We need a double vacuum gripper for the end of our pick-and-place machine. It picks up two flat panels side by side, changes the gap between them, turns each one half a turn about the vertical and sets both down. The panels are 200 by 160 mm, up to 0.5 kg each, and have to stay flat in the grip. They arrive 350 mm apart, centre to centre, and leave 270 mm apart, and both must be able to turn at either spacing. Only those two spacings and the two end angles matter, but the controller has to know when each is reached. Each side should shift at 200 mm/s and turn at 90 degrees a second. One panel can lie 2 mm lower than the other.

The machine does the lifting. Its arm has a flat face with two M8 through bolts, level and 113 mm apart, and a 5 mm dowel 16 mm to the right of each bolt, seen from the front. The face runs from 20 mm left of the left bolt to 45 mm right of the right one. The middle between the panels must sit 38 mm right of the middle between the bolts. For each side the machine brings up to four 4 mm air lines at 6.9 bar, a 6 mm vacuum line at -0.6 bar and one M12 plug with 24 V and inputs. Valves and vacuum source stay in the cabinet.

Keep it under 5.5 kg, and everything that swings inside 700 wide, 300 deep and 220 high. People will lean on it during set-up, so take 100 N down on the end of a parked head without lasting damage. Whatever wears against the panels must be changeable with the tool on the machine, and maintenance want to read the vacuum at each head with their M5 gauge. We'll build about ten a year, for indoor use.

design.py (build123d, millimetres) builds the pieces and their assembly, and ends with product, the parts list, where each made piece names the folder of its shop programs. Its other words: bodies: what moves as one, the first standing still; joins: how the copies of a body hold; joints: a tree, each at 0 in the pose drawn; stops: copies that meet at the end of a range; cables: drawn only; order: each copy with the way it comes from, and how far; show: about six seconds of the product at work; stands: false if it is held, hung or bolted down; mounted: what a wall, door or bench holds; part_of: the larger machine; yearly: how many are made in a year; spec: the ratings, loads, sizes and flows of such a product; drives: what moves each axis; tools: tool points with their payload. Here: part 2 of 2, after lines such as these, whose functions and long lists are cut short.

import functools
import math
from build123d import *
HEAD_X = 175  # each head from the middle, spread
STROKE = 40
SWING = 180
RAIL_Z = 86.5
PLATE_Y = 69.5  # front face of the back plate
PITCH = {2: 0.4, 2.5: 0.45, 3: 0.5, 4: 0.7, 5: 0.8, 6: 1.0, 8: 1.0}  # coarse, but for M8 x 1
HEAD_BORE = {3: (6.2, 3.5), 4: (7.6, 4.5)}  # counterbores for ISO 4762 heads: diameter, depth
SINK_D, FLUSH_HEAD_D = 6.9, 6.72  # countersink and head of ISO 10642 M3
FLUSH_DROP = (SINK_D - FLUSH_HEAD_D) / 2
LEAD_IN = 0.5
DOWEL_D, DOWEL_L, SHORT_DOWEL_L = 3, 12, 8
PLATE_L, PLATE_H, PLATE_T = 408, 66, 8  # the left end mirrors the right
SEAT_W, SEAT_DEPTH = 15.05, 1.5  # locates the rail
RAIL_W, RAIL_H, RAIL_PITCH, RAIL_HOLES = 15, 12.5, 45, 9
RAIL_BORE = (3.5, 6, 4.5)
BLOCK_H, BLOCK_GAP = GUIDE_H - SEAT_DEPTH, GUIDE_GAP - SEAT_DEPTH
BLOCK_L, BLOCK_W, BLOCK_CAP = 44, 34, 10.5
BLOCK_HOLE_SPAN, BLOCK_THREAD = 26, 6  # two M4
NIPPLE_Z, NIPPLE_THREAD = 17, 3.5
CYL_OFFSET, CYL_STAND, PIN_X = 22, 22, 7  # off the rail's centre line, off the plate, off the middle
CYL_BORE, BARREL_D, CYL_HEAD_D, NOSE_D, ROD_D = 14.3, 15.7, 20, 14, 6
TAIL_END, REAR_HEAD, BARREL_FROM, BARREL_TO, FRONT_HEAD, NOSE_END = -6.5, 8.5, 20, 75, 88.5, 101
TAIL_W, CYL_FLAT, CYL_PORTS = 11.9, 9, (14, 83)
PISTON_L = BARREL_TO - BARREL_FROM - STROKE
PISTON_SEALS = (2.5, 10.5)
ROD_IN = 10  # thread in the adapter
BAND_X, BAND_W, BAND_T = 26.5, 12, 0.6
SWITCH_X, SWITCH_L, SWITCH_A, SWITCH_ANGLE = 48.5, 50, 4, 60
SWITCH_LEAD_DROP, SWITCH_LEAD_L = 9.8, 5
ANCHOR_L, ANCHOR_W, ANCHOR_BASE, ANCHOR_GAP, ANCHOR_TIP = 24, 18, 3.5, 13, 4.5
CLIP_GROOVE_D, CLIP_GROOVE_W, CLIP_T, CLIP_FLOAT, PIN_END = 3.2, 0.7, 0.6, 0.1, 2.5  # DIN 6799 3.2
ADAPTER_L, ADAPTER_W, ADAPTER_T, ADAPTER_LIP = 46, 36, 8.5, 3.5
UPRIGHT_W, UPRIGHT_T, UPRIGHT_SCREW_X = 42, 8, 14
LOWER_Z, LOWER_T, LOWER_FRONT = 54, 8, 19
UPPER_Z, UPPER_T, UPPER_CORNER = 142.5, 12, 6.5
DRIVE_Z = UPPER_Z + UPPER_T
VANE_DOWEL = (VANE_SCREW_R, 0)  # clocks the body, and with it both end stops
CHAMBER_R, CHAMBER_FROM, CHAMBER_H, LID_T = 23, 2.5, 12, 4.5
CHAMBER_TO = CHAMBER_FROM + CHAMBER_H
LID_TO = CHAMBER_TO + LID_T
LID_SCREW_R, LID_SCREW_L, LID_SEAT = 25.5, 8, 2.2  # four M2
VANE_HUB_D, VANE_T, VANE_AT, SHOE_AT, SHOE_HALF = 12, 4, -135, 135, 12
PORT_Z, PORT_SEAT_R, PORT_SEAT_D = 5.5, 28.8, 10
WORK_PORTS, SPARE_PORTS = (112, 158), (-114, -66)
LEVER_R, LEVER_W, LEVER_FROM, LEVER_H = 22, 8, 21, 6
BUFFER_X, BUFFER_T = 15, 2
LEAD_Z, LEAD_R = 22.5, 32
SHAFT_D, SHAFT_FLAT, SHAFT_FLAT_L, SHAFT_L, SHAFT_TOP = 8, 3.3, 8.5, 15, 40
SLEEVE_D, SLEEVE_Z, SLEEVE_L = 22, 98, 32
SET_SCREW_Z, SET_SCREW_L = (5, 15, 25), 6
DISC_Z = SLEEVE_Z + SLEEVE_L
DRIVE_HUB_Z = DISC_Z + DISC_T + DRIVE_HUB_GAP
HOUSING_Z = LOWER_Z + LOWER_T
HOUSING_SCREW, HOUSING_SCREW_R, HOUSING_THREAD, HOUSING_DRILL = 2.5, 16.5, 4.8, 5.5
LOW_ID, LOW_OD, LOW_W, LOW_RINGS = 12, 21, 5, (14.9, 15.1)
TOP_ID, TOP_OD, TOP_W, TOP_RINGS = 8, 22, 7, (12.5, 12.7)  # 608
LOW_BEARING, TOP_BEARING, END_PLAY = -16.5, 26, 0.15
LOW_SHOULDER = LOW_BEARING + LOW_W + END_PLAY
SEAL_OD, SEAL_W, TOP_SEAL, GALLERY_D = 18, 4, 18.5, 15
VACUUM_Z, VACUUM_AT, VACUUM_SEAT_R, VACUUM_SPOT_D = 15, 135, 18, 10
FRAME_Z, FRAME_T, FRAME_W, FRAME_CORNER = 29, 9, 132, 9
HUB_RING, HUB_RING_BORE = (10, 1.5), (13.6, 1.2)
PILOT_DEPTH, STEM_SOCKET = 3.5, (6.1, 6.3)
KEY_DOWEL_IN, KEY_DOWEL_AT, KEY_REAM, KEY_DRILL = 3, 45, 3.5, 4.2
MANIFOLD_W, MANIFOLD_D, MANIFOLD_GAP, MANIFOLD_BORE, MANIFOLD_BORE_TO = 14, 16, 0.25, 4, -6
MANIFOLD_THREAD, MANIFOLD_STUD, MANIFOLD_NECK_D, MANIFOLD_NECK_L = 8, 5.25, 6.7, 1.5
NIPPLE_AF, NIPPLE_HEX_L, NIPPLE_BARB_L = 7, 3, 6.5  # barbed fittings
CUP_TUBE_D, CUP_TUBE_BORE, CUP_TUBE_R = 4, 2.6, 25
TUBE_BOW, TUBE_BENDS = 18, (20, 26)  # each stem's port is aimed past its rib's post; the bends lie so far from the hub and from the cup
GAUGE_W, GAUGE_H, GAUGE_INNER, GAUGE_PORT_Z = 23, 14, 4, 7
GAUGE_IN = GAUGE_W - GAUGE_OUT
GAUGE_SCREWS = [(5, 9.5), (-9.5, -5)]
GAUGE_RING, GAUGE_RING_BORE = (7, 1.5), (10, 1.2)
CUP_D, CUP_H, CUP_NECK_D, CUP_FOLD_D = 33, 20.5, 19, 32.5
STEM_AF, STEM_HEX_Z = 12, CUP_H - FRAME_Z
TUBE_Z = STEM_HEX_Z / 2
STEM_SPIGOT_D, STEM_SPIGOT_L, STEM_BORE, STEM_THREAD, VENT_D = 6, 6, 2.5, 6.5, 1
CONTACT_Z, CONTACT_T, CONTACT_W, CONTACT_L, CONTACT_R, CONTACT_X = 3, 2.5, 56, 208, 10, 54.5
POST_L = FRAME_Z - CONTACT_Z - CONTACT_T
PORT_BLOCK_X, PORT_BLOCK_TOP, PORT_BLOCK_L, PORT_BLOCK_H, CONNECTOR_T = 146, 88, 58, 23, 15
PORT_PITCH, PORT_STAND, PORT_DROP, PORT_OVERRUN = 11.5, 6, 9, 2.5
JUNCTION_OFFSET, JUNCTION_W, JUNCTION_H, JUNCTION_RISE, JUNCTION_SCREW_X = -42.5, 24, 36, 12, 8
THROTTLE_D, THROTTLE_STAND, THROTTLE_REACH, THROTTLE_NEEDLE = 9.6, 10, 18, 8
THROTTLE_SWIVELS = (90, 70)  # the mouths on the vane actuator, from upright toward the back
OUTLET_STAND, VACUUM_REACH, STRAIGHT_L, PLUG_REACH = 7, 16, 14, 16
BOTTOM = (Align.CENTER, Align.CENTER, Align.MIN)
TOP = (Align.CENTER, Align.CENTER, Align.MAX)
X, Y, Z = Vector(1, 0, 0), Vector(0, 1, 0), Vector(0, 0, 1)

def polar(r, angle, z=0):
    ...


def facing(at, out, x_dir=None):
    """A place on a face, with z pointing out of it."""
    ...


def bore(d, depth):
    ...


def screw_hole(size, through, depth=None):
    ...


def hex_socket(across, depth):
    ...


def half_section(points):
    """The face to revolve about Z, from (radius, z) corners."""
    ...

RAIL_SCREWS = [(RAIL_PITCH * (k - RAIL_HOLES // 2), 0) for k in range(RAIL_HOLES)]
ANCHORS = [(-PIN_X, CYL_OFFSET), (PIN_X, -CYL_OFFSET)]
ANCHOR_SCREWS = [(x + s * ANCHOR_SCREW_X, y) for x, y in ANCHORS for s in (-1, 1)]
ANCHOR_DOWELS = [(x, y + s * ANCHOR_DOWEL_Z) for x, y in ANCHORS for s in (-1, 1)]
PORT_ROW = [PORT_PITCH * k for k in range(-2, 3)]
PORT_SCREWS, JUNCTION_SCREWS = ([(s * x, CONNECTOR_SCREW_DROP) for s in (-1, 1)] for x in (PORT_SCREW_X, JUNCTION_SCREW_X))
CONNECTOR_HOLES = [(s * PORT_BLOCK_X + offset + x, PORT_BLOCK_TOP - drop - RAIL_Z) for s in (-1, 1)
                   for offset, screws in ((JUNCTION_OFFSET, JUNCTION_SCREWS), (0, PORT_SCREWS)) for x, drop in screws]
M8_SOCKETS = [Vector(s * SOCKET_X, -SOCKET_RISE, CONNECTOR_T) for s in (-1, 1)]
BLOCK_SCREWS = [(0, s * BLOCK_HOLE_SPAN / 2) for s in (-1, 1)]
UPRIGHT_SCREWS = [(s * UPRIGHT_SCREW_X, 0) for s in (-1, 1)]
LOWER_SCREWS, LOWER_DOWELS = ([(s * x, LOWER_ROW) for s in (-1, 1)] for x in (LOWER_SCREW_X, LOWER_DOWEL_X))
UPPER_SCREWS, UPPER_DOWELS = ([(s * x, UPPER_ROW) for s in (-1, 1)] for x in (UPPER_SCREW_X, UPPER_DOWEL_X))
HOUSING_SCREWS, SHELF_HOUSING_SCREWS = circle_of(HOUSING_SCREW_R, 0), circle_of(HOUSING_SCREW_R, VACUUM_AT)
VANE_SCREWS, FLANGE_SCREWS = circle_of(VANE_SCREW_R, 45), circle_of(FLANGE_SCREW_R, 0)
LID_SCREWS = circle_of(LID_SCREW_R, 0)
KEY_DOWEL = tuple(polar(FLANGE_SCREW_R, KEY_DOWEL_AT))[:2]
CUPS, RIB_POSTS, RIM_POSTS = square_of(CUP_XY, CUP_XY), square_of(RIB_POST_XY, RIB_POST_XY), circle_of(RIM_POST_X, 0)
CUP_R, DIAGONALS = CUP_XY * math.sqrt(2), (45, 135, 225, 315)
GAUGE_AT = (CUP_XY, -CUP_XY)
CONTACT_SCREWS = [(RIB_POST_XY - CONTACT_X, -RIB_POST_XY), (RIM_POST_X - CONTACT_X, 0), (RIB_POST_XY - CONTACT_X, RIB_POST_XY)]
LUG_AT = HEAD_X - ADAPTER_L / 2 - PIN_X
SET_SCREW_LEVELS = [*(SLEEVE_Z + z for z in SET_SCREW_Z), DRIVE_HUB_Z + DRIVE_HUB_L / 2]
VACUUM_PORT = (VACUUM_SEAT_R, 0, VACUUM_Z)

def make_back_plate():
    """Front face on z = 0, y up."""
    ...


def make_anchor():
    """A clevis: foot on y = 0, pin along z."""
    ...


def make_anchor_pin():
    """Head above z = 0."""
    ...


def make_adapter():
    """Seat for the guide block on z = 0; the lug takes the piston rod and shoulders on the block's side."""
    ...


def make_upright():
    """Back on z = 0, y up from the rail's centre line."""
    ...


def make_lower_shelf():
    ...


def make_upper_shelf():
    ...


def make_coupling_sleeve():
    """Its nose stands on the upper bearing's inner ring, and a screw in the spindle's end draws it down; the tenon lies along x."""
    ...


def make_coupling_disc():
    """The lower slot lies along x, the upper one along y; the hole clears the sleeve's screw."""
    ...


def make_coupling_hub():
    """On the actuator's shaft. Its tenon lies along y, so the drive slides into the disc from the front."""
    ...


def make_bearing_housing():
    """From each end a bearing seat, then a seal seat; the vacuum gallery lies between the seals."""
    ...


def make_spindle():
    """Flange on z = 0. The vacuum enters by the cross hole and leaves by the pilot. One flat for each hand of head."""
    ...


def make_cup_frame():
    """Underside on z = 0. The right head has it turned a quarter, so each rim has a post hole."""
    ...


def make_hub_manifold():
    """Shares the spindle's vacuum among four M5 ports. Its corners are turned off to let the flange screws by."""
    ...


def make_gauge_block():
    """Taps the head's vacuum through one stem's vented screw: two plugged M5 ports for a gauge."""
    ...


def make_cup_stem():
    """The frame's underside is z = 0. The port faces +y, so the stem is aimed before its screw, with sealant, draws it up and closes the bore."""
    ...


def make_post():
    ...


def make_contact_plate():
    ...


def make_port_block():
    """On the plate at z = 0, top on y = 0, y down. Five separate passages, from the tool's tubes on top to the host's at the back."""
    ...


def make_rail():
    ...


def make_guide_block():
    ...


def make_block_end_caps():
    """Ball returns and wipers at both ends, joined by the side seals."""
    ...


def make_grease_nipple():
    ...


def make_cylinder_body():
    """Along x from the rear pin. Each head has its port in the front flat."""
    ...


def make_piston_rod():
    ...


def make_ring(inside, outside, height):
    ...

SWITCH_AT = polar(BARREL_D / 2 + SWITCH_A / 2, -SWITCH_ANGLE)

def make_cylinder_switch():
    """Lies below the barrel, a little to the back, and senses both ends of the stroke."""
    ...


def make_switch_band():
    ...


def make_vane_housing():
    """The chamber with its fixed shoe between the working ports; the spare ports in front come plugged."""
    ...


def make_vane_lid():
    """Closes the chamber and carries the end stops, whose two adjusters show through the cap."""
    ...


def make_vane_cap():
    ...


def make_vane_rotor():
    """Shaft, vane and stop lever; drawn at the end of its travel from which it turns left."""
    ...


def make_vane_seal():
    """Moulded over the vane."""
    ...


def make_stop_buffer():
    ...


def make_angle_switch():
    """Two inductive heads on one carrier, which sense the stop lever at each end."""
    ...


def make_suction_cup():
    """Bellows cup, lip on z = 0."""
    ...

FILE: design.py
def make_shaft_seal():
    """Lip seal, open side up."""
    bore_r, out = LOW_ID / 2, SEAL_OD / 2 + 0.05
    with BuildPart() as seal:
        revolve(half_section([(bore_r + 0.4, 0), (out, 0), (out, SEAL_W), (out - 1, SEAL_W), (out - 1, 1), (bore_r + 1.2, 1), (bore_r + 0.9, 3.4),
                              (bore_r + 0.3, 3.4), (bore_r - 0.15, 2.7)]), Axis.Z)
    return seal.part


def port_stub():
    """The M5 thread of a fitting, under its seat on z = 0."""
    Cylinder(2.5, 3.5, align=TOP)


@functools.cache
def make_elbow(tube, across, stand, reach, needle=0):
    """Push-in elbow with its mouth toward +x; with a needle it is a one-way flow control."""
    r = across / 2
    with BuildPart() as elbow:
        port_stub()
        Cylinder(min(r, 4.8), stand + r, align=BOTTOM)
        with Locations(facing((reach, 0, stand), X)):
            Cylinder(r - 0.4, reach, align=TOP)
        if needle:
            with BuildSketch(Plane.XY.offset(stand + r)):
                RegularPolygon(4, 6, major_radius=False)
            extrude(amount=3)
            Cylinder(2.5, stand + r + needle, align=BOTTOM)
        with Locations(facing((reach, 0, stand), X)):
            bore(tube, reach - 5)
            bore(2.4, reach)
        with Locations((0, 0, stand + 1.5)):
            bore(2.8, stand + 5)
    return elbow.part


@functools.cache
def make_straight_fitting(tube):
    with BuildPart() as fitting:
        port_stub()
        Cylinder(tube / 2 + 2, STRAIGHT_L, align=BOTTOM)
        with Locations((0, 0, STRAIGHT_L)):
            bore(tube, 9)
            hex_socket(2.5, STRAIGHT_L + 3.5)
    return fitting.part


def make_barb_fitting():
    tip = NIPPLE_HEX_L + NIPPLE_BARB_L
    with BuildPart() as fitting:
        port_stub()
        with BuildSketch():
            RegularPolygon(NIPPLE_AF / 2, 6, major_radius=False)
        extrude(amount=NIPPLE_HEX_L)
        revolve(half_section([(0, NIPPLE_HEX_L), (1.4, NIPPLE_HEX_L), (1.4, tip - 3), (1.6, tip - 3), (1.3, tip), (0, tip)]), Axis.Z)
        Hole(1.1)
    return fitting.part


def make_cup_tube():
    """From the hub along x to a cup, bowed round the rib's post."""
    cup, aim = Vector(CUP_R, 0), polar(1, 180 - TUBE_BOW)
    start, end = X * (MANIFOLD_W / 2 + NIPPLE_HEX_L), cup + aim * (STEM_AF / 2 + NIPPLE_HEX_L)
    with BuildPart() as tube:
        with BuildLine():
            FilletPolyline(start, X * TUBE_BENDS[0], cup + aim * TUBE_BENDS[1], end, radius=CUP_TUBE_R)
        with BuildSketch(Plane(start, z_dir=X)):
            Circle(CUP_TUBE_D / 2)
            Circle(CUP_TUBE_BORE / 2, mode=Mode.SUBTRACT)
        sweep()
    return tube.part


def make_sensor_plug():
    """Keyed M8 plug, its lead toward +x."""
    with BuildPart() as plug:
        Cylinder(4, 4, align=TOP)
        Cylinder(4.5, OUTLET_STAND + 4, align=BOTTOM)
        with Locations(facing((PLUG_REACH, 0, OUTLET_STAND), X)):
            Cone(3.8, 2.5, PLUG_REACH, align=TOP)
    return plug.part


def make_junction_block():
    """Placed like the port block: two M8 sockets onto the host's keyed M12 plug."""
    with BuildPart() as junction:
        with Locations((0, -JUNCTION_RISE, 0)):
            Box(JUNCTION_W, JUNCTION_H, CONNECTOR_T, align=(Align.CENTER, Align.MIN, Align.MIN))
        chamfer(junction.edges().filter_by(Axis.Z), 1)
        with Locations(*M8_SOCKETS):
            bore(8, 5)
        with Locations(*[(*p, CONNECTOR_T) for p in JUNCTION_SCREWS]):
            screw_hole(3, CONNECTOR_T)
        with Locations((0, PORT_DROP, CONNECTOR_T + 12)):
            Cylinder(6, 12, align=TOP)
            bore(8.4, 9)
            with Locations((0, 4)):
                Box(1.5, 1.5, 9, align=TOP)
    return junction.part


@functools.cache
def make_cap_screw(size, length):
    head_d = {2: 3.8, 2.5: 4.5, 3: 5.5, 4: 7}[size]
    with BuildPart() as screw:
        Cylinder(head_d / 2, size, align=BOTTOM)
        Cylinder(size / 2, length, align=TOP)
        rims = screw.edges().filter_by(GeomType.CIRCLE).sort_by(Axis.Z)
        chamfer([rims[0], rims[-1]], size / 10)
        with Locations((0, 0, size)):
            hex_socket({2: 1.5, 2.5: 2, 3: 2.5, 4: 3}[size], 0.55 * size)
    return screw.part


@functools.cache
def make_flush_screw(length, vent=0):
    with BuildPart() as screw:
        revolve(half_section([(0, 0), (FLUSH_HEAD_D / 2, 0), (1.5, 1.5 - FLUSH_HEAD_D / 2), (1.5, 0.3 - length), (1.2, -length), (0, -length)]), Axis.Z)
        hex_socket(2, 1.3)
        if vent:
            Hole(vent / 2)
    return screw.part


@functools.cache
def make_set_screw(size, length):
    with BuildPart() as screw:
        Cylinder(size / 2, length, align=TOP)
        chamfer(screw.edges().filter_by(GeomType.CIRCLE).sort_by(Axis.Z)[0], 0.12 * size)
        hex_socket(size / 2, 0.39 * length)
    return screw.part


@functools.cache
def make_dowel(d, length):
    with BuildPart() as dowel:
        Cylinder(d / 2, length, align=BOTTOM)
        chamfer(dowel.edges().filter_by(GeomType.CIRCLE), d / 10)
    return dowel.part


def make_rod_nut():
    with BuildPart() as nut:
        with BuildSketch():
            RegularPolygon(5, 6, major_radius=False)
        extrude(amount=3)
        revolve(half_section([(ROD_D / 2, 0), (5, 0), (6, 0.6), (6, 2.4), (5, 3), (ROD_D / 2, 3)]), Axis.Z, mode=Mode.INTERSECT)
    return nut.part


def make_e_clip():
    with BuildPart() as clip:
        Cylinder(3.5, CLIP_T, align=BOTTOM)
        Hole(CLIP_GROOVE_D / 2)
        Box(4, 2.7, CLIP_T, align=(Align.MIN, Align.CENTER, Align.MIN), mode=Mode.SUBTRACT)
    return clip.part


@functools.cache
def make_o_ring(inside, cord):
    with BuildPart() as ring:
        Torus((inside + cord) / 2, cord / 2)
    return ring.part


# ---------------------------------------------------------------- places, left before right

SIDES = (-1, 1)
WALL = Location((0, PLATE_Y, RAIL_Z), (90, 0, 0))  # the plate's front: y up, z toward the heads
BACK = Location((0, PLATE_Y + PLATE_T, PORT_BLOCK_TOP), (-90, 0, 0))  # the plate's back: y down
FLIP = Rot(180, 0, 0)
AXES = [Pos(s * HEAD_X, 0, 0) for s in SIDES]
BLOCKS = [axis * WALL for axis in AXES]
ADAPTERS = [block * Pos(0, 0, BLOCK_H) * Rot(0, 0, turn) for block, turn in zip(BLOCKS, (0, 180))]
UPRIGHTS = [block * Pos(0, 0, BLOCK_H + ADAPTER_T) for block in BLOCKS]
PINS = [Pos(x, PLATE_Y - CYL_STAND, RAIL_Z + y) for x, y in ANCHORS]
CYLINDERS = [pin * Rot(0, turn, 0) for pin, turn in zip(PINS, (180, 0))]
SWITCHES = [pin * Pos(s * SWITCH_X, 0, 0) for pin, s in zip(PINS, SIDES)]
HOUSINGS = [axis * Pos(0, 0, HOUSING_Z) * Rot(0, 0, VACUUM_AT) for axis in AXES]
DRIVES = [axis * Pos(0, 0, DRIVE_Z) for axis in AXES]
ROTORS = [drive * Rot(0, 0, turn) for drive, turn in zip(DRIVES, (SWING, 0))]
FRAMES = [axis * Pos(0, 0, FRAME_Z) * Rot(0, 0, turn) for axis, turn in zip(AXES, (0, -90))]
SPINDLES = [frame * Pos(0, 0, FRAME_T) for frame in FRAMES]
GAUGES = [spindle * Pos(*GAUGE_AT) for spindle in SPINDLES]
CONTACTS = [axis * Rot(0, 0, turn) * Pos(CONTACT_X, 0, CONTACT_Z) for axis in AXES for turn in (0, 180)]
POSTS = [plate * Pos(*p, CONTACT_T) for plate in CONTACTS for p in CONTACT_SCREWS]
RIBS = [frame * Rot(0, 0, angle) for frame in FRAMES for angle in DIAGONALS]
STEMS = [rib * Pos(CUP_R, 0) * Rot(0, 0, 90 - TUBE_BOW) for rib in RIBS]
BARBS = [at for rib, stem in zip(RIBS, STEMS) for at in (rib * facing((MANIFOLD_W / 2, 0, TUBE_Z), X, Y), stem * facing((0, STEM_AF / 2, TUBE_Z), Y, X))]
VACUUM_ELBOWS = [housing * facing(VACUUM_PORT, X, Z) for housing in HOUSINGS]
# Each meter-out flow control sits in an actuator's own port, where a socket and fingers reach it
SLIDE_THROTTLES = [pin * facing((s * x, -CYL_FLAT, 0), -Y, Z) for pin, s in zip(PINS, SIDES) for x in CYL_PORTS]
TURN_THROTTLES = [drive * facing(polar(PORT_SEAT_R, a, PORT_Z), polar(1, a), Z) * Rot(0, 0, swivel) for drive in DRIVES for a, swivel in zip(WORK_PORTS, THROTTLE_SWIVELS)]
PORT_BLOCKS = [BACK * Pos(s * PORT_BLOCK_X, 0, 0) for s in SIDES]
JUNCTIONS = [block * Pos(JUNCTION_OFFSET, 0, 0) for block in PORT_BLOCKS]
PORT_USE = [(4, 3, 2, 1, 0), (0, 1, 4, 3, 2)]  # the passages, from the left, of the cylinder's rear and front port, the vane's two, and the vacuum
TOP_PORTS = [[block * facing((PORT_ROW[n], 0, PORT_STAND), -Y) for n in use] for block, use in zip(PORT_BLOCKS, PORT_USE)]
HOST_PORTS = [[block * Pos(PORT_ROW[n], PORT_DROP, CONNECTOR_T) for n in use] for block, use in zip(PORT_BLOCKS, PORT_USE)]
PLUG_USE = [((1, -Y), (0, -Y)), ((0, -X), (1, -Y))]  # socket and way of the cylinder switch's and the angle switch's lead
SENSOR_PLUGS = [junction * facing(M8_SOCKETS[n], Z, way) for junction, use in zip(JUNCTIONS, PLUG_USE) for n, way in use]

if __name__ == "__main__":
    anchor, anchor_pin, adapter, upright = make_anchor(), make_anchor_pin(), make_adapter(), make_upright()
    lower_shelf, upper_shelf, sleeve, housing = make_lower_shelf(), make_upper_shelf(), make_coupling_sleeve(), make_bearing_housing()
    spindle, frame, manifold, gauge_block = make_spindle(), make_cup_frame(), make_hub_manifold(), make_gauge_block()
    disc, hub, port_block, barb, cup_tube = make_coupling_disc(), make_coupling_hub(), make_port_block(), make_barb_fitting(), make_cup_tube()
    stem, post, contact_plate, cup = make_cup_stem(), make_post(), make_contact_plate(), make_suction_cup()
    block, nipple, cylinder, rod, rod_nut = make_guide_block(), make_grease_nipple(), make_cylinder_body(), make_piston_rod(), make_rod_nut()
    switch, band, e_clip, seal = make_cylinder_switch(), make_switch_band(), make_e_clip(), make_shaft_seal()
    vane_housing, vane_lid, vane_cap, vane_rotor = make_vane_housing(), make_vane_lid(), make_vane_cap(), make_vane_rotor()
    vane_seal, buffer, angle_switch = make_vane_seal(), make_stop_buffer(), make_angle_switch()
    junction, plug, end_caps = make_junction_block(), make_sensor_plug(), make_block_end_caps()
    throttle = make_elbow(4, THROTTLE_D, THROTTLE_STAND, THROTTLE_REACH, THROTTLE_NEEDLE)
    m3_seat, m4_seat = HEAD_BORE[3][1], HEAD_BORE[4][1]
    assembly = Compound(children=[
        WALL * make_back_plate(),  # Back plate-1
        WALL * make_rail(),  # Rail-1
        *[WALL * Pos(*p, RAIL_H - SEAT_DEPTH - RAIL_BORE[2]) * make_cap_screw(3, 14) for p in RAIL_SCREWS],  # Rail screw
        *[at * block for at in BLOCKS],  # Guide block
        *[at * end_caps for at in BLOCKS],  # Block end caps
        *[at * facing((BLOCK_L / 2, 0, NIPPLE_Z), X) * nipple for at in BLOCKS],  # Grease nipple
        *[at * Pos(0, CYL_STAND, 0) * Rot(0, 0, 180) * anchor for at in PINS],  # Anchor
        *[WALL * Pos(*p, ANCHOR_BASE) * make_cap_screw(3, 10) for p in ANCHOR_SCREWS],  # Anchor screw
        *[WALL * Pos(*p, ANCHOR_BASE - LEAD_IN - SHORT_DOWEL_L) * make_dowel(DOWEL_D, SHORT_DOWEL_L) for p in ANCHOR_DOWELS],  # Anchor dowel
        *[at * Pos(0, 0, ANCHOR_W / 2) * anchor_pin for at in PINS],  # Anchor pin
        *[at * Pos(0, 0, -ANCHOR_W / 2 - CLIP_FLOAT - (CLIP_GROOVE_W + CLIP_T) / 2) * Rot(0, 0, 90) * e_clip for at in PINS],  # E-clip
        *[at * cylinder for at in CYLINDERS],  # Cylinder body
        *[at * facing((NOSE_END, 0, 0), -X) * make_ring(ROD_D + 0.04, ROD_D + 2, NOSE_END - FRONT_HEAD) for at in CYLINDERS],  # Rod bush
        *[at * rod for at in CYLINDERS],  # Piston rod
        *[at * facing((BARREL_TO - PISTON_L + x, 0, 0), X) * make_ring(CYL_BORE - 4, CYL_BORE, 2) for at in CYLINDERS for x in PISTON_SEALS],  # Piston seal
        *[at * facing((LUG_AT, 0, 0), -X, Z) * rod_nut for at in CYLINDERS],  # Rod nut
        *[at * switch for at in SWITCHES],  # Cylinder switch
        *[at * Pos(s * BAND_X, 0, 0) * band for at, s in zip(PINS, SIDES)],  # Switch band
        *[at * adapter for at in ADAPTERS],  # Adapter
        *[at * Pos(*p, ADAPTER_T - m4_seat) * make_cap_screw(4, 8) for at in ADAPTERS for p in BLOCK_SCREWS],  # Block screw
        *[at * Pos(0, 0, -SHORT_DOWEL_L / 2) * make_dowel(DOWEL_D, SHORT_DOWEL_L) for at in UPRIGHTS],  # Adapter dowel
        *[at * upright for at in UPRIGHTS],  # Upright
        *[at * Pos(*p, UPRIGHT_T - m4_seat) * make_cap_screw(4, 10) for at in UPRIGHTS for p in UPRIGHT_SCREWS],  # Upright screw
        *[at * Pos(0, 0, LOWER_Z) * lower_shelf for at in AXES],  # Lower shelf
        *[at * Pos(*p, m3_seat) * FLIP * make_cap_screw(3, 12) for at in UPRIGHTS for p in LOWER_SCREWS],  # Lower shelf screw
        *[at * Pos(*p, UPRIGHT_T - DOWEL_L / 2) * make_dowel(DOWEL_D, DOWEL_L) for at in UPRIGHTS for p in LOWER_DOWELS + UPPER_DOWELS],  # Shelf dowel
        *[at * Pos(0, 0, UPPER_Z) * upper_shelf for at in AXES],  # Upper shelf
        *[at * Pos(*p, m4_seat) * FLIP * make_cap_screw(4, 12) for at in UPRIGHTS for p in UPPER_SCREWS],  # Upper shelf screw
        *[at * vane_housing for at in DRIVES],  # Vane housing
        *[at * vane_lid for at in DRIVES],  # Vane lid
        *[at * Pos(*p, LID_TO - LID_SEAT) * make_cap_screw(2, LID_SCREW_L) for at in DRIVES for p in LID_SCREWS],  # Lid screw
        *[at * vane_cap for at in DRIVES],  # Vane cap
        *[at * Pos(0, 0, z) * make_ring(SHAFT_D, SHAFT_D + 2, LID_T) for at in DRIVES for z in (CHAMBER_FROM - LID_T, CHAMBER_TO)],  # Vane bush
        *[at * Pos(s * BUFFER_X, -(LEVER_W + BUFFER_T) / 2, LEVER_FROM) * buffer for at in DRIVES for s in SIDES],  # Stop buffer
        *[at * angle_switch for at in DRIVES],  # Angle switch
        *[at * vane_rotor for at in ROTORS],  # Vane rotor
        *[at * vane_seal for at in ROTORS],  # Vane seal
        *[at * Pos(*p, m3_seat - UPPER_T) * FLIP * make_cap_screw(3, 16) for at in DRIVES for p in VANE_SCREWS],  # Actuator screw
        *[at * Pos(*VANE_DOWEL, -DOWEL_L / 2) * make_dowel(DOWEL_D, DOWEL_L) for at in DRIVES],  # Actuator dowel
        *[at * throttle for at in SLIDE_THROTTLES + TURN_THROTTLES],  # Flow control
        *[at * Pos(0, 0, SLEEVE_Z) * sleeve for at in AXES],  # Coupling sleeve
        *[at * Pos(0, 0, DISC_Z) * make_cap_screw(4, 10) for at in AXES],  # Sleeve screw
        *[at * Pos(0, 0, DISC_Z) * disc for at in AXES],  # Coupling disc
        *[at * Pos(0, 0, DRIVE_HUB_Z) * hub for at in AXES],  # Coupling hub
        *[at * facing((SHAFT_FLAT + SET_SCREW_L, 0, z), X) * make_set_screw(4, SET_SCREW_L) for at in AXES for z in SET_SCREW_LEVELS],  # Set screw
        *[at * housing for at in HOUSINGS],  # Bearing housing
        *[at * Pos(*p, -LOWER_T) * FLIP * make_cap_screw(HOUSING_SCREW, 12) for at in HOUSINGS for p in HOUSING_SCREWS],  # Housing screw
        *[at * Pos(0, 0, LOW_BEARING) * make_ring(LOW_RINGS[1], LOW_OD, LOW_W) for at in HOUSINGS],  # Bearing outer ring
        *[at * Pos(0, 0, LOW_BEARING) * make_ring(LOW_ID, LOW_RINGS[0], LOW_W) for at in HOUSINGS],  # Bearing inner ring
        *[at * Pos(0, 0, TOP_BEARING) * make_ring(TOP_RINGS[1], TOP_OD, TOP_W) for at in HOUSINGS],  # Top bearing outer ring
        *[at * Pos(0, 0, TOP_BEARING) * make_ring(TOP_ID, TOP_RINGS[0], TOP_W) for at in HOUSINGS],  # Top bearing inner ring
        *[at * way * seal for at in HOUSINGS for way in (Pos(0, 0, LOW_SHOULDER + SEAL_W) * FLIP, Pos(0, 0, TOP_SEAL))],  # Shaft seal
        *[at * make_elbow(6, 10, OUTLET_STAND, VACUUM_REACH) for at in VACUUM_ELBOWS],  # Vacuum elbow
        *[at * spindle for at in SPINDLES],  # Spindle
        *[at * Pos(*KEY_DOWEL, -KEY_DOWEL_IN) * make_dowel(DOWEL_D, SHORT_DOWEL_L) for at in SPINDLES],  # Flange dowel
        *[at * Pos(0, 0, -HUB_RING_BORE[1] / 2) * make_o_ring(*HUB_RING) for at in SPINDLES],  # Hub O-ring
        *[at * frame for at in FRAMES],  # Cup frame
        *[at * Pos(*p, m3_seat) * FLIP * make_cap_screw(3, 10) for at in FRAMES for p in FLANGE_SCREWS],  # Flange screw
        *[at * Rot(0, 0, DIAGONALS[0]) * manifold for at in FRAMES],  # Hub manifold
        *[at * stem for at in STEMS],  # Cup stem
        *[at * Pos(*p, FRAME_T - FLUSH_DROP) * make_flush_screw(8) for at in FRAMES for p in CUPS if p != GAUGE_AT],  # Stem screw
        *[at * Pos(0, 0, -FLUSH_DROP) * make_flush_screw(8, VENT_D) for at in GAUGES],  # Vented screw
        *[at * barb for at in BARBS],  # Barb fitting
        *[at * Pos(0, 0, TUBE_Z) * cup_tube for at in RIBS],  # Cup tube
        *[at * Pos(*p, -FRAME_Z) * cup for at in FRAMES for p in CUPS],  # Suction cup
        *[at * gauge_block for at in GAUGES],  # Gauge block
        *[at * Pos(0, 0, GAUGE_RING_BORE[1] / 2) * make_o_ring(*GAUGE_RING) for at in GAUGES],  # Gauge O-ring
        *[at * Pos(*p, GAUGE_H - m3_seat) * make_cap_screw(3, 16) for at in GAUGES for p in GAUGE_SCREWS],  # Gauge block screw
        *[at * port * make_set_screw(5, 5) for at in GAUGES for port in (Pos(0, 0, GAUGE_H), facing((0, GAUGE_IN, GAUGE_PORT_Z), Y))],  # Port plug
        *[at * Rot(0, 0, 30) * post for at in POSTS],  # Post
        *[at * Pos(0, 0, POST_L + FRAME_T - FLUSH_DROP) * make_flush_screw(16) for at in POSTS],  # Post screw
        *[at * contact_plate for at in CONTACTS],  # Contact plate
        *[at * Pos(0, 0, FLUSH_DROP - CONTACT_T) * FLIP * make_flush_screw(8) for at in POSTS],  # Plate screw
        *[at * port_block for at in PORT_BLOCKS],  # Port block
        *[at * junction for at in JUNCTIONS],  # Junction block
        *[WALL * Pos(*p, m3_seat - PLATE_T - CONNECTOR_T) * FLIP * make_cap_screw(3, 16) for p in CONNECTOR_HOLES],  # Connector screw
        *[at * make_straight_fitting(4) for top, back in zip(TOP_PORTS, HOST_PORTS) for at in top[:-1] + back[:-1]],  # Actuator fitting
        *[at * make_straight_fitting(6) for top, back in zip(TOP_PORTS, HOST_PORTS) for at in (top[-1], back[-1])],  # Tube fitting
        *[at * plug for at in SENSOR_PLUGS],  # Sensor plug
    ])


# ---------------------------------------------------------------- product

def copies(name, *numbers):
    return [f"{name}-{n}" for n in numbers]


def of_side(k, name, each=1):
    """The copies of a piece that belong to the left (0) or the right (1) side."""
    return copies(name, *range(k * each + 1, (k + 1) * each + 1))


def all_of(k, counts):
    return [copy for name, each in counts.items() for copy in of_side(k, name, each)]


def thread(d, start, end, male=False):
    return {"male": male, "d": d, "pitch": PITCH[d], "from": list(Vector(start)), "to": list(Vector(end))}


def made(folder, material, finish, **more):
    return {"folder": folder, "material": material, "finish": finish, **more}


def bought(name, material, finish, grams, *threads, **more):
    return {"bought": name, "material": material, "finish": finish, "grams": grams, **({"threads": list(threads)} if threads else {}), **more}


def put(names, way=None, travel=40, **more):
    return {"put": names, **({"from": list(way), "travel": travel} if way else {}), **more}


def spot(place, *at):
    return (place * Pos(*at)).position


def run(bodies, corners, radius, carried):
    """A line's way along straights joined by bends of one radius; the first `carried` corners lie on the first body, and the next bend is a free loop."""
    corners = [Vector(c) for c in corners]
    ways = [(b - a).normalized() for a, b in zip(corners, corners[1:])]
    points = [(0, corners[0], ways[0])]
    for k, (corner, before, after) in enumerate(zip(corners[1:], ways, ways[1:]), 1):
        half = math.radians(before.get_angle(after)) / 2
        leg = radius * math.tan(half)
        points += [(k, corner - before * leg, before), (k, corner + (after - before).normalized() * radius * (1 / math.cos(half) - 1), (before + after).normalized()),
                   (k, corner + after * leg, after)][k == carried:]
    points = [points[0], *(point for before, point in zip(points, points[1:]) if (point[1] - before[1]).length > 1.5), (len(ways), corners[-1], ways[-1])]
    return [[bodies[k >= carried], [round(v, 2) for v in at], [round(v, 3) for v in way]] for k, at, way in points]


def line_ends(k):
    """Where a side's lines begin and end, z along them: the cylinder's two tubes, the vane's two, the vacuum tube, and the two switches' leads."""
    def mouth(elbow, reach, stand):
        return elbow * facing((reach, 0, stand), X)
    throttles = SLIDE_THROTTLES[2 * k:2 * k + 2] + TURN_THROTTLES[2 * k:2 * k + 2]
    starts = [*(mouth(throttle, THROTTLE_REACH, THROTTLE_STAND) for throttle in throttles), mouth(VACUUM_ELBOWS[k], VACUUM_REACH, OUTLET_STAND),
              SWITCHES[k] * facing((0, SWITCH_AT.X + SWITCH_LEAD_L, -SWITCH_LEAD_DROP), Y), DRIVES[k] * facing(polar(LEAD_R, SHOE_AT, LEAD_Z), polar(1, SHOE_AT))]
    ends = [*(port * Pos(0, 0, STRAIGHT_L) for port in TOP_PORTS[k]), *(mouth(plug, PLUG_REACH, OUTLET_STAND) for plug in SENSOR_PLUGS[2 * k:2 * k + 2])]
    return zip(starts, ends)


def lines(k):
    for (start, end), (d, finish, radius, carried), (first, *crests, last) in zip(line_ends(k), LINES, WAYS[k]):
        corners = [start.position, spot(start, 0, 0, first), *crests, spot(end, 0, 0, last), end.position]
        yield {"d": d, "finish": finish, "through": run((CARRIAGES[k], "frame"), corners, radius, (len(crests) + 2) * carried)}


def cylinder_steps(k):
    def one(name, each=1):
        return of_side(k, name, each)
    out = X * SIDES[k]
    return [
        {"group": f"{NAMES[k]} cylinder", "steps": [
            put(all_of(k, CYLINDER_UNIT)), put(one("Cylinder switch"), -Z), put(one("Switch band"), in_place="wound"), put(one("Flow control", 2), -Y),
            put(one("Rod nut"), out), put(one("Adapter"), out), put(one("Adapter dowel"), -Y)]},
        put([f"@{NAMES[k]} cylinder"], -Y, 60), put(one("Block screw", 2), -Y), put(one("Anchor pin"), Z, 24), put(one("E-clip"), -Y, 15)]


def carriage_steps(k):
    """The bracket, then three modules that are built and tested on the bench: union, drive and head."""
    def one(name, each=1):
        return of_side(k, name, each)
    side, dowels, set_screws, seals = NAMES[k], one("Shelf dowel", 4), one("Set screw", 4), one("Shaft seal", 2)
    return [
        {"group": f"{side} bracket", "steps": [put(one("Lower shelf")), put(dowels[:2], Y), put(one("Upright"), Y), put(one("Lower shelf screw", 2), Y)]},
        put([f"@{side} bracket"], -Y), put(one("Upright screw", 2), -Y),
        {"group": f"{side} spindle", "steps": [put(one("Spindle")), put(one("Flange dowel"), -Z), put(one("Bearing outer ring") + one("Bearing inner ring"), Z, 90)]},
        {"group": f"{side} union", "steps": [
            put(one("Bearing housing")), put(seals[:1], -Z), put(seals[1:], Z), put(one("Vacuum elbow"), polar(1, VACUUM_AT)), put([f"@{side} spindle"], -Z, 90),
            put(one("Top bearing outer ring") + one("Top bearing inner ring"), Z, 50), put(one("Coupling sleeve"), Z), put(one("Sleeve screw"), Z), put(set_screws[:3], X)]},
        put([f"@{side} union"], Z, 130), put(one("Housing screw", 4), -Z), put(one("Coupling disc"), Z),
        {"group": f"{side} actuator", "steps": [
            put(all_of(k, VANE_UNIT)), put(one("Coupling hub"), -Z), put(set_screws[3:], X), *(put([copy], polar(1, a)) for copy, a in zip(turn_throttles(k), WORK_PORTS))]},
        {"group": f"{side} drive", "steps": [
            put(one("Upper shelf")), put(dowels[2:], Y), put(one("Actuator dowel"), Z), put([f"@{side} actuator"], Z), put(one("Actuator screw", 4), -Z)]},
        put([f"@{side} drive"], -Y, 80), put(one("Upper shelf screw", 2), Y),
        *head_steps(k), put([f"@{side} head"], -Z), put(one("Flange screw", 4), -Z)]


def head_steps(k):
    def one(name, each=1):
        return of_side(k, name, each)

    def screwed_in(fittings, places):
        return [put([copy], spot(place, 0, 0, 1) - place.position, 15) for copy, place in zip(fittings, places)]
    side, barbs, places = NAMES[k], one("Barb fitting", 8), BARBS[8 * k:8 * k + 8]
    stems = {f"{side} stem {n}": stem for n, stem in enumerate(one("Cup stem", 4), 1)}
    # Manifold and stems take their barbs at the bench, where a socket reaches them
    return [
        {"group": f"{side} manifold", "steps": [put(one("Hub manifold")), *screwed_in(barbs[::2], places[::2])]},
        *({"group": group, "steps": [put([stem]), barb]} for (group, stem), barb in zip(stems.items(), screwed_in(barbs[1::2], places[1::2]))),
        {"group": f"{side} head", "steps": [
            put(one("Cup frame")), put([f"@{side} manifold"], -Z), *(put([f"@{group}"], -Z) for group in stems), put(one("Stem screw", 3) + one("Vented screw"), Z),
            put(one("Cup tube", 4), in_place="threaded"), put(one("Suction cup", 4), -Z),
            put(one("Gauge O-ring"), Z), put(one("Gauge block"), Z), put(one("Gauge block screw", 2), Z), put(one("Port plug", 2)[:1], Z), put(one("Port plug", 2)[1:], (Y, X)[k], 15),
            put(one("Post", 6), -Z), put(one("Post screw", 6), Z), put(one("Contact plate", 2), -Z), put(one("Plate screw", 6), -Z), put(one("Hub O-ring"), Z)]}]


def connector_steps(k):
    drive, vacuum = of_side(k, "Actuator fitting", 8), of_side(k, "Tube fitting", 2)
    return [
        {"group": f"{NAMES[k]} ports", "steps": [put(of_side(k, "Port block")), put(drive[:4] + vacuum[:1], Z), put(drive[4:] + vacuum[1:], Y)]},
        put([f"@{NAMES[k]} ports"], Y), put(of_side(k, "Junction block"), Y), put(of_side(k, "Connector screw", 4), Y), put(of_side(k, "Sensor plug", 2), Y)]


def turn_throttles(k):
    return of_side(2 + k, "Flow control", 2)


# Threads that anaerobic sealant seals or locks. The other screws take medium thread locker too, and aren't listed as joins
SEALED_THREADS = [("Hub manifold", 1, "Cup frame"), ("Port plug", 2, "Gauge block"), ("Sleeve screw", 1, "Spindle")]

def joins(k):
    def one(name, each=1):
        return of_side(k, name, each)
    pairs = [("Anchor dowel", 2, "Back plate-1"), ("Adapter dowel", 1, *one("Adapter")), ("Flange dowel", 1, *one("Spindle")), ("Actuator dowel", 1, *one("Upper shelf")),
             ("Shaft seal", 2, *one("Bearing housing")), ("Bearing inner ring", 1, *one("Spindle"))]
    return [*([copy, seat, "press"] for name, each, seat in pairs for copy in one(name, each)),
            *([copy, shelf, "press"] for copy, shelf in zip(one("Shelf dowel", 4), 2 * one("Lower shelf") + 2 * one("Upper shelf"))),
            *([cup, stem, "snap"] for cup, stem in zip(one("Suction cup", 4), one("Cup stem", 4))),
            *([one("Cup tube", 4)[n // 2], barb, "press"] for n, barb in enumerate(one("Barb fitting", 8))),
            *([copy, *one(seat), "glue"] for name, each, seat in SEALED_THREADS for copy in one(name, each)),
            *([screw, seat, "glue"] for screw, seat in zip(one("Set screw", 4), 3 * one("Coupling sleeve") + one("Coupling hub"))),
            *([screw, stem, "glue"] for screw, stem in zip(one("Stem screw", 3) + one("Vented screw"), one("Cup stem", 4))),
            *([bush, seat, "press"] for bush, seat in zip(one("Vane bush", 2), one("Vane housing") + one("Vane lid"))),
            *([buffer, *one("Vane lid"), "glue"] for buffer in one("Stop buffer", 2)), [*one("Vane cap"), *one("Vane housing"), "press"],
            [*one("E-clip"), *one("Anchor pin"), "snap"],
            [*one("Switch band"), *one("Cylinder body"), "clamp"], [*one("Switch band"), *one("Cylinder switch"), "clamp"]]


NAMES = ("left", "right")
CARRIAGES, HEADS = ([f"{side} {body}" for side in NAMES] for body in ("carriage", "head"))
CYLINDER_UNIT = {"Cylinder body": 1, "Rod bush": 1, "Piston rod": 1, "Piston seal": 2}
VANE_UNIT = {"Vane housing": 1, "Vane lid": 1, "Lid screw": 4, "Vane cap": 1, "Vane bush": 2, "Stop buffer": 2, "Angle switch": 1, "Vane rotor": 1, "Vane seal": 1}
ON_CARRIAGE = {"Guide block": 1, "Block end caps": 1, "Lid screw": 4, "Grease nipple": 1, "Piston rod": 1, "Piston seal": 2, "Rod nut": 1, "Adapter": 1, "Block screw": 2, "Adapter dowel": 1, "Upright": 1,
               "Upright screw": 2, "Lower shelf": 1, "Lower shelf screw": 2, "Shelf dowel": 4, "Upper shelf": 1, "Upper shelf screw": 2, "Vane housing": 1, "Vane lid": 1,
               "Vane cap": 1, "Vane bush": 2, "Stop buffer": 2, "Angle switch": 1, "Actuator screw": 4, "Actuator dowel": 1, "Bearing housing": 1, "Housing screw": 4,
               "Bearing outer ring": 1, "Top bearing outer ring": 1, "Shaft seal": 2, "Vacuum elbow": 1}
ON_HEAD = {"Vane rotor": 1, "Vane seal": 1, "Coupling hub": 1, "Coupling disc": 1, "Coupling sleeve": 1, "Sleeve screw": 1, "Set screw": 4, "Bearing inner ring": 1, "Top bearing inner ring": 1,
           "Spindle": 1, "Flange dowel": 1, "Hub O-ring": 1, "Cup frame": 1, "Flange screw": 4, "Hub manifold": 1, "Barb fitting": 8, "Cup tube": 4, "Cup stem": 4, "Stem screw": 3,
           "Vented screw": 1, "Suction cup": 4, "Gauge block": 1, "Gauge O-ring": 1, "Gauge block screw": 2, "Port plug": 2, "Post": 6, "Post screw": 6, "Contact plate": 2, "Plate screw": 6}

# A side's lines: diameter, finish, bend radius, and whether it starts on the carriage
TUBE, LEAD = "#9a9da0 plastic", "black rubber"
LINES = [(4, TUBE, 13, False), (4, TUBE, 13, False), (4, TUBE, 14, True), (4, TUBE, 14, True), (6, TUBE, 20, True), (2.5, LEAD, 8, False), (3, LEAD, 12, True)]
# Their straight length at the start, their crests, and their straight length at the connector. None passes the host's face or the heads' sweep
# A carriage's loops hang free, and are a quarter or more longer than their ends ever stand apart; here the last bend stays with the frame
WAYS = [[(14, (-115, 62, 140), 38), (14, (-125, 54, 140), 38), (7, 50), (11, 51), (6, (-215, 23, 135), 50),
         (8, (-55.5, 65.5, 124), (-182.5, 65.5, 124), 15), (40, 37)],
        [(45, 26), (16, (90, 52, 114), (116, 60, 128), 26), (35, 16), (4, (166, 58, 193), 32), (9, (123, 12, 134), 51),
         (8, (72, 65.5, 50), (72, 99.5, 50), 9.5), (15, 53)]]

ALUMINIUM, ANODISED, STAINLESS = "aluminium 6061-T6", "#b4b4b2 anodised aluminium", "stainless steel 303"
GUIDE_BLOCK = "recirculating ball guide block EGH15SA, with double end seals"
AIR_CYLINDER = "double-acting air cylinder, 14.3 mm bore, 40 mm stroke, M6 rod, M5 ports, magnetic piston, cushioned, 10 bar"
VANE_ACTUATOR = "pneumatic vane actuator, 180 degrees, 1.8 N m at 6.9 bar, with buffered stops and two 24 V end switches"
M5_STUB = thread(5, (0, 0, 0), (0, 0, -3.5), male=True)

product = {
    "name": "Dual vacuum pick, rotate and place tool",
    "yearly": 10,
    "pieces": {
        "Back plate": made("back_plate", ALUMINIUM, ANODISED),
        "Anchor": made("anchor", ALUMINIUM, ANODISED),
        "Anchor pin": made("anchor_pin", STAINLESS, "stainless steel"),
        "Adapter": made("adapter", ALUMINIUM, ANODISED),
        "Upright": made("upright", ALUMINIUM, ANODISED),
        "Lower shelf": made("lower_shelf", ALUMINIUM, ANODISED),
        "Upper shelf": made("upper_shelf", ALUMINIUM, ANODISED),
        "Coupling sleeve": made("coupling_sleeve", ALUMINIUM, ANODISED),
        "Coupling disc": made("coupling_disc", "acetal (POM)", "light grey plastic"),
        "Coupling hub": made("coupling_hub", ALUMINIUM, ANODISED),
        "Bearing housing": made("bearing_housing", ALUMINIUM, "#d2622c anodised aluminium"),
        "Spindle": made("spindle", "steel C45", "blackened steel"),
        "Cup frame": made("cup_frame", ALUMINIUM, ANODISED, threads=[thread(MANIFOLD_THREAD, (0, 0, 0), (0, 0, FRAME_T - PILOT_DEPTH))]),
        "Hub manifold": made("hub_manifold", ALUMINIUM, ANODISED, threads=[thread(MANIFOLD_THREAD, (0, 0, MANIFOLD_NECK_L - MANIFOLD_GAP), (0, 0, MANIFOLD_STUD), True)]),
        "Gauge block": made("gauge_block", ALUMINIUM, ANODISED),
        "Cup stem": made("cup_stem", "brass C360", "brass"),
        "Post": made("post", ALUMINIUM, ANODISED),
        "Contact plate": made("contact_plate", "aluminium 7075-T6", ANODISED),  # 100 N on a tip gives 240 MPa beside the cup's hole
        "Port block": made("port_block", ALUMINIUM, ANODISED),
        "Rail": bought("profile rail EGR15R, 408 long, drilled to order at 45 mm pitch", "hardened steel", "#9fb0b2 steel", 510),  # 1.25 kg/m
        "Guide block": bought(GUIDE_BLOCK, "hardened steel", "#b4b4c0 steel", 78, *(thread(4, (*p, BLOCK_H), (*p, BLOCK_H - BLOCK_THREAD)) for p in BLOCK_SCREWS)),
        "Block end caps": bought(GUIDE_BLOCK, "acetal (POM)", "black plastic", 12, thread(3, (BLOCK_L / 2, 0, NIPPLE_Z), (BLOCK_L / 2 - NIPPLE_THREAD, 0, NIPPLE_Z))),
        "Grease nipple": bought("grease nipple M3", "steel", "zinc steel", 1, thread(3, (0, 0, 0), (0, 0, -3), True)),
        "Cylinder body": bought(AIR_CYLINDER, "stainless steel 304", "stainless steel", 48, *(thread(5, (x, -CYL_FLAT, 0), (x, 4 - CYL_FLAT, 0)) for x in CYL_PORTS)),
        "Rod bush": bought(AIR_CYLINDER, "bronze", "bronze", 2),
        "Piston rod": bought(AIR_CYLINDER, STAINLESS, "stainless steel", 24, thread(ROD_D, (LUG_AT - 4, 0, 0), (LUG_AT + ROD_IN, 0, 0), True)),
        "Piston seal": bought(AIR_CYLINDER, "rubber NBR", "black rubber", 0.2),
        "Cylinder switch": bought("two-point magnetic cylinder switch 24 V 0.2 W, PNP", "PA6", "black plastic", 3),
        "Switch band": bought("clamp band for a cylinder switch, 16 mm", "PA6", "#0a78e6 plastic", 0.5, flexible=True),
        "Vane housing": bought(VANE_ACTUATOR, "aluminium", "#a4a4a0 anodised aluminium", 62, *(thread(3, (*p, 0), (*p, 8.5)) for p in VANE_SCREWS),
                               *(thread(2, (*p, CHAMBER_TO), (*p, CHAMBER_TO - LID_SCREW_L + 1)) for p in LID_SCREWS),
                               *(thread(5, polar(PORT_SEAT_R, a, PORT_Z), polar(PORT_SEAT_R - 4, a, PORT_Z)) for a in WORK_PORTS)),
        "Vane lid": bought(VANE_ACTUATOR, "aluminium", "aluminium", 40),
        "Lid screw": bought(VANE_ACTUATOR, "steel", "blackened steel", 0.3, thread(2, (0, 0, 0), (0, 0, -LID_SCREW_L), True)),
        "Vane cap": bought(VANE_ACTUATOR, "ABS", "black plastic", 16),
        "Vane bush": bought(VANE_ACTUATOR, "bronze", "bronze", 1),
        "Stop buffer": bought(VANE_ACTUATOR, "TPU", "black rubber", 0.1),
        "Angle switch": bought(VANE_ACTUATOR, "PA6", "black plastic", 4),
        "Vane rotor": bought(VANE_ACTUATOR, "stainless steel 420", "stainless steel", 40),
        "Vane seal": bought(VANE_ACTUATOR, "rubber NBR", "yellow rubber", 0.6),
        "Bearing outer ring": {"bought": "BEARING 6801"},
        "Bearing inner ring": {"bought": "BEARING 6801"},
        "Top bearing outer ring": {"bought": "BEARING 608"},
        "Top bearing inner ring": {"bought": "BEARING 608"},
        "Shaft seal": bought("rotary shaft seal 12x18x4 NBR, greased", "rubber NBR", "black rubber", 1),
        "Suction cup": bought("bellows suction cup 33 mm, polyurethane", "TPU", "#0a0ad2 rubber", 5),
        "Cup tube": bought("polyurethane tube 4 x 2.6", "TPU", TUBE, 0.6, flexible=True),
        "Barb fitting": bought("barbed fitting M5, for 4 mm tube", "brass", "nickel", 1.5, M5_STUB),
        "Vented screw": bought("vented countersunk socket screw M3x8, 1 mm bore", "stainless steel 304", "stainless steel", 0.5, thread(3, (0, 0, -2), (0, 0, -8), True)),
        "Hub O-ring": {"bought": "ORING 10x1.5"},
        "Gauge O-ring": {"bought": "ORING 7x1.5"},
        "Junction block": bought("passive sensor splitter 24 V, two M8 4-pole sockets to one M12 8-pole plug", "PA6-GF30", "black plastic", 28,
                                 *(thread(8, at, at - Z * 5) for at in M8_SOCKETS)),
        "Flow control": bought("meter-out flow control elbow M5, 4 mm tube", "brass", "nickel", 8, M5_STUB),
        "Vacuum elbow": bought("push-in elbow M5, 6 mm tube", "brass", "nickel", 7, M5_STUB),
        "Actuator fitting": bought("push-in fitting M5, 4 mm tube", "brass", "nickel", 4, M5_STUB),
        "Tube fitting": bought("push-in fitting M5, 6 mm tube", "brass", "nickel", 6, M5_STUB),
        "Sensor plug": bought("keyed M8 angle plug, 4 poles", "PA6", "black plastic", 6, thread(8, (0, 0, 0), (0, 0, -4), True)),
        **{name: {"bought": standard, "finish": "stainless steel" if standard.startswith("ISO2338") else "zinc steel"} for standard, names in {
            "ISO4762 M2.5x12": ("Housing screw",), "ISO4762 M3x10": ("Anchor screw", "Flange screw"), "ISO4762 M3x12": ("Lower shelf screw",), "ISO4762 M3x14": ("Rail screw",),
            "ISO4762 M3x16": ("Actuator screw", "Gauge block screw", "Connector screw"), "ISO4762 M4x8": ("Block screw",), "ISO4762 M4x10": ("Upright screw", "Sleeve screw"),
            "ISO4762 M4x12": ("Upper shelf screw",), "ISO10642 M3x8": ("Plate screw", "Stem screw"), "ISO10642 M3x16": ("Post screw",), "ISO4026 M4x6": ("Set screw",), "ISO4026 M5x5": ("Port plug",),
            "ISO2338 3x8": ("Anchor dowel", "Adapter dowel", "Flange dowel"), "ISO2338 3x12": ("Shelf dowel", "Actuator dowel"),
            "ISO4035 M6": ("Rod nut",), "DIN6799 3.2": ("E-clip",)}.items() for name in names},
    },
    "bodies": {"frame": ["Back plate-1"], **{CARRIAGES[k]: all_of(k, ON_CARRIAGE) + turn_throttles(k) for k in (0, 1)}, **{HEADS[k]: all_of(k, ON_HEAD) for k in (0, 1)}},
    "joins": joins(0) + joins(1),
    "joints": [
        *({"name": f"{NAMES[k]} slide", "type": "slide", "on": "frame", "moves": CARRIAGES[k], "at": list(spot(BLOCKS[k], 0, 0, RAIL_H / 2)), "axis": [-s, 0, 0], "range": [0, STROKE]}
          for k, s in enumerate(SIDES)),
        *({"name": f"{NAMES[k]} turn", "type": "hinge", "on": CARRIAGES[k], "moves": HEADS[k], "at": list(HOUSINGS[k].position), "axis": [0, 0, s], "range": [0, SWING]}
          for k, s in enumerate(SIDES))],
    "stops": [
        *({"joint": f"{NAMES[k]} slide", "at": end, "between": [f"Piston rod-{k + 1}", f"Cylinder body-{k + 1}"]} for k in (0, 1) for end in (0, STROKE)),
        *({"joint": f"{NAMES[k]} turn", "at": end, "between": [f"Vane rotor-{k + 1}", buffer]} for k in (0, 1) for end, buffer in zip((0, SWING), of_side(k, "Stop buffer", 2)[::-SIDES[k]]))],
    # At 6.9 bar a cylinder pushes with 111 N and pulls with 91, before its seals' friction; the vane gives 2.0 N m before it and 1.8 after.
    # A loaded carriage needs some 20 N to speed up, a loaded head 0.1 N m. Air stops exactly only at the ends of a range
    "drives": [
        *({"joint": f"{NAMES[k]} slide", "by": [f"Cylinder body-{k + 1}", f"Piston rod-{k + 1}"], "rated": 91, "peak": 111, "speed": 200} for k in (0, 1)),
        *({"joint": f"{NAMES[k]} turn", "by": [f"Vane housing-{k + 1}", f"Vane rotor-{k + 1}"], "rated": 1.8, "peak": 2.0, "speed": 90} for k in (0, 1))],
    "tools": [{"on": f"Cup frame-{k + 1}", "at": list(AXES[k].position), "payload_kg": 0.5} for k in (0, 1)],
    # Valves and ejectors stand in the host's cabinet, with its controller; the tool's lines end at the two port blocks and the two junction blocks.
    # Supplies, both from the host machine:
    #   air, 6.9 bar, filtered, through a soft-start valve: four 4 mm and one 6 mm push-in fitting on the back of each port block
    #   24 V sensor rail, 0.1 A, fused at 1 A in the host: a keyed M12 plug (2 A a pole) on each junction block
    # Each cylinder and each vane actuator: a 5/3 closed-centre valve of the host with two coils, two 4 mm tubes, and a meter-out flow control in each of its own ports.
    # Each head's cups: an ejector of the host with a normally open suction valve, blow-off, filter, check valve and vacuum switch; a 6 mm tube to the bearing housing,
    #   then the spindle, the hub manifold and a 4 mm tube to each stem.
    # Each cylinder switch and each angle switch: two inputs, by a 4-core lead and an M8 plug on its side's junction block.
    # The host's stop button, like a blown fuse, drops all coils: the valves centre, so each axis stops on its trapped air and none is sent home.
    #   The ejectors take their air ahead of the host's dump valve and go on sucking, so the parts stay on the cups.
    # No axis has a brake or an encoder. The heads pass each other at 12 mm, so the tool works behind the host's guard.
    "cables": [cable for k in (0, 1) for cable in lines(k)],
    "order": [
        put(["Back plate-1"]), put(copies("Anchor dowel", 1, 2, 3, 4), -Y), put(["Rail-1"], -Y), put(copies("Rail screw", *range(1, RAIL_HOLES + 1)), -Y),
        put(["Guide block-1", "Block end caps-1"], -X, 60), put(["Guide block-2", "Block end caps-2"], X, 60), put(copies("Grease nipple", 1, 2), X, 10),
        put(copies("Anchor", 1, 2), -Y), put(copies("Anchor screw", 1, 2, 3, 4), -Y),
        *cylinder_steps(1), *cylinder_steps(0), *carriage_steps(0), *carriage_steps(1), *connector_steps(0), *connector_steps(1)],
    "show": [
        {"move": {"left slide": STROKE, "right slide": STROKE}, "seconds": 0.8},
        {"move": {"left slide": 0, "right slide": 0}, "seconds": 0.8},
        {"move": {"left turn": SWING, "right turn": SWING}, "seconds": 2},
        {"move": {"left slide": STROKE, "right slide": STROKE}, "seconds": 0.6},
        {"move": {"left slide": 0, "right slide": 0}, "seconds": 0.6},
        {"move": {"left turn": 0, "right turn": 0}, "seconds": 2}],
    "stands": False,
    "mounted": ["Back plate-1"],
    "part_of": "pick-and-place machine",
    "spec": {"size": [515, 211, 194], "grams": 4600, "volts": 24, "watts": 2.4,
             "mates": [["Back plate-1", "holes 113"]],
             # Four cups at -0.6 bar with a safety factor of four, and a hand on a contact plate's tip
             "loads": [*({"on": f"Cup frame-{k + 1}", "newtons": 51, "way": [0, 0, -1]} for k in (0, 1)),
                       {"on": "Contact plate-1", "newtons": 100, "way": [0, 0, -1], "at": list(spot(CONTACTS[0], 0, -CONTACT_L / 2, CONTACT_T))}],
             "flows": [{"of": "air", "bar": -0.6, "in": list(spot(FRAMES[k], *cup, -CUP_H / 2)), "out": list(spot(VACUUM_ELBOWS[k], VACUUM_REACH - 2, 0, OUTLET_STAND)), "bore": 2}
                       for k in (0, 1) for cup in CUPS]},
}
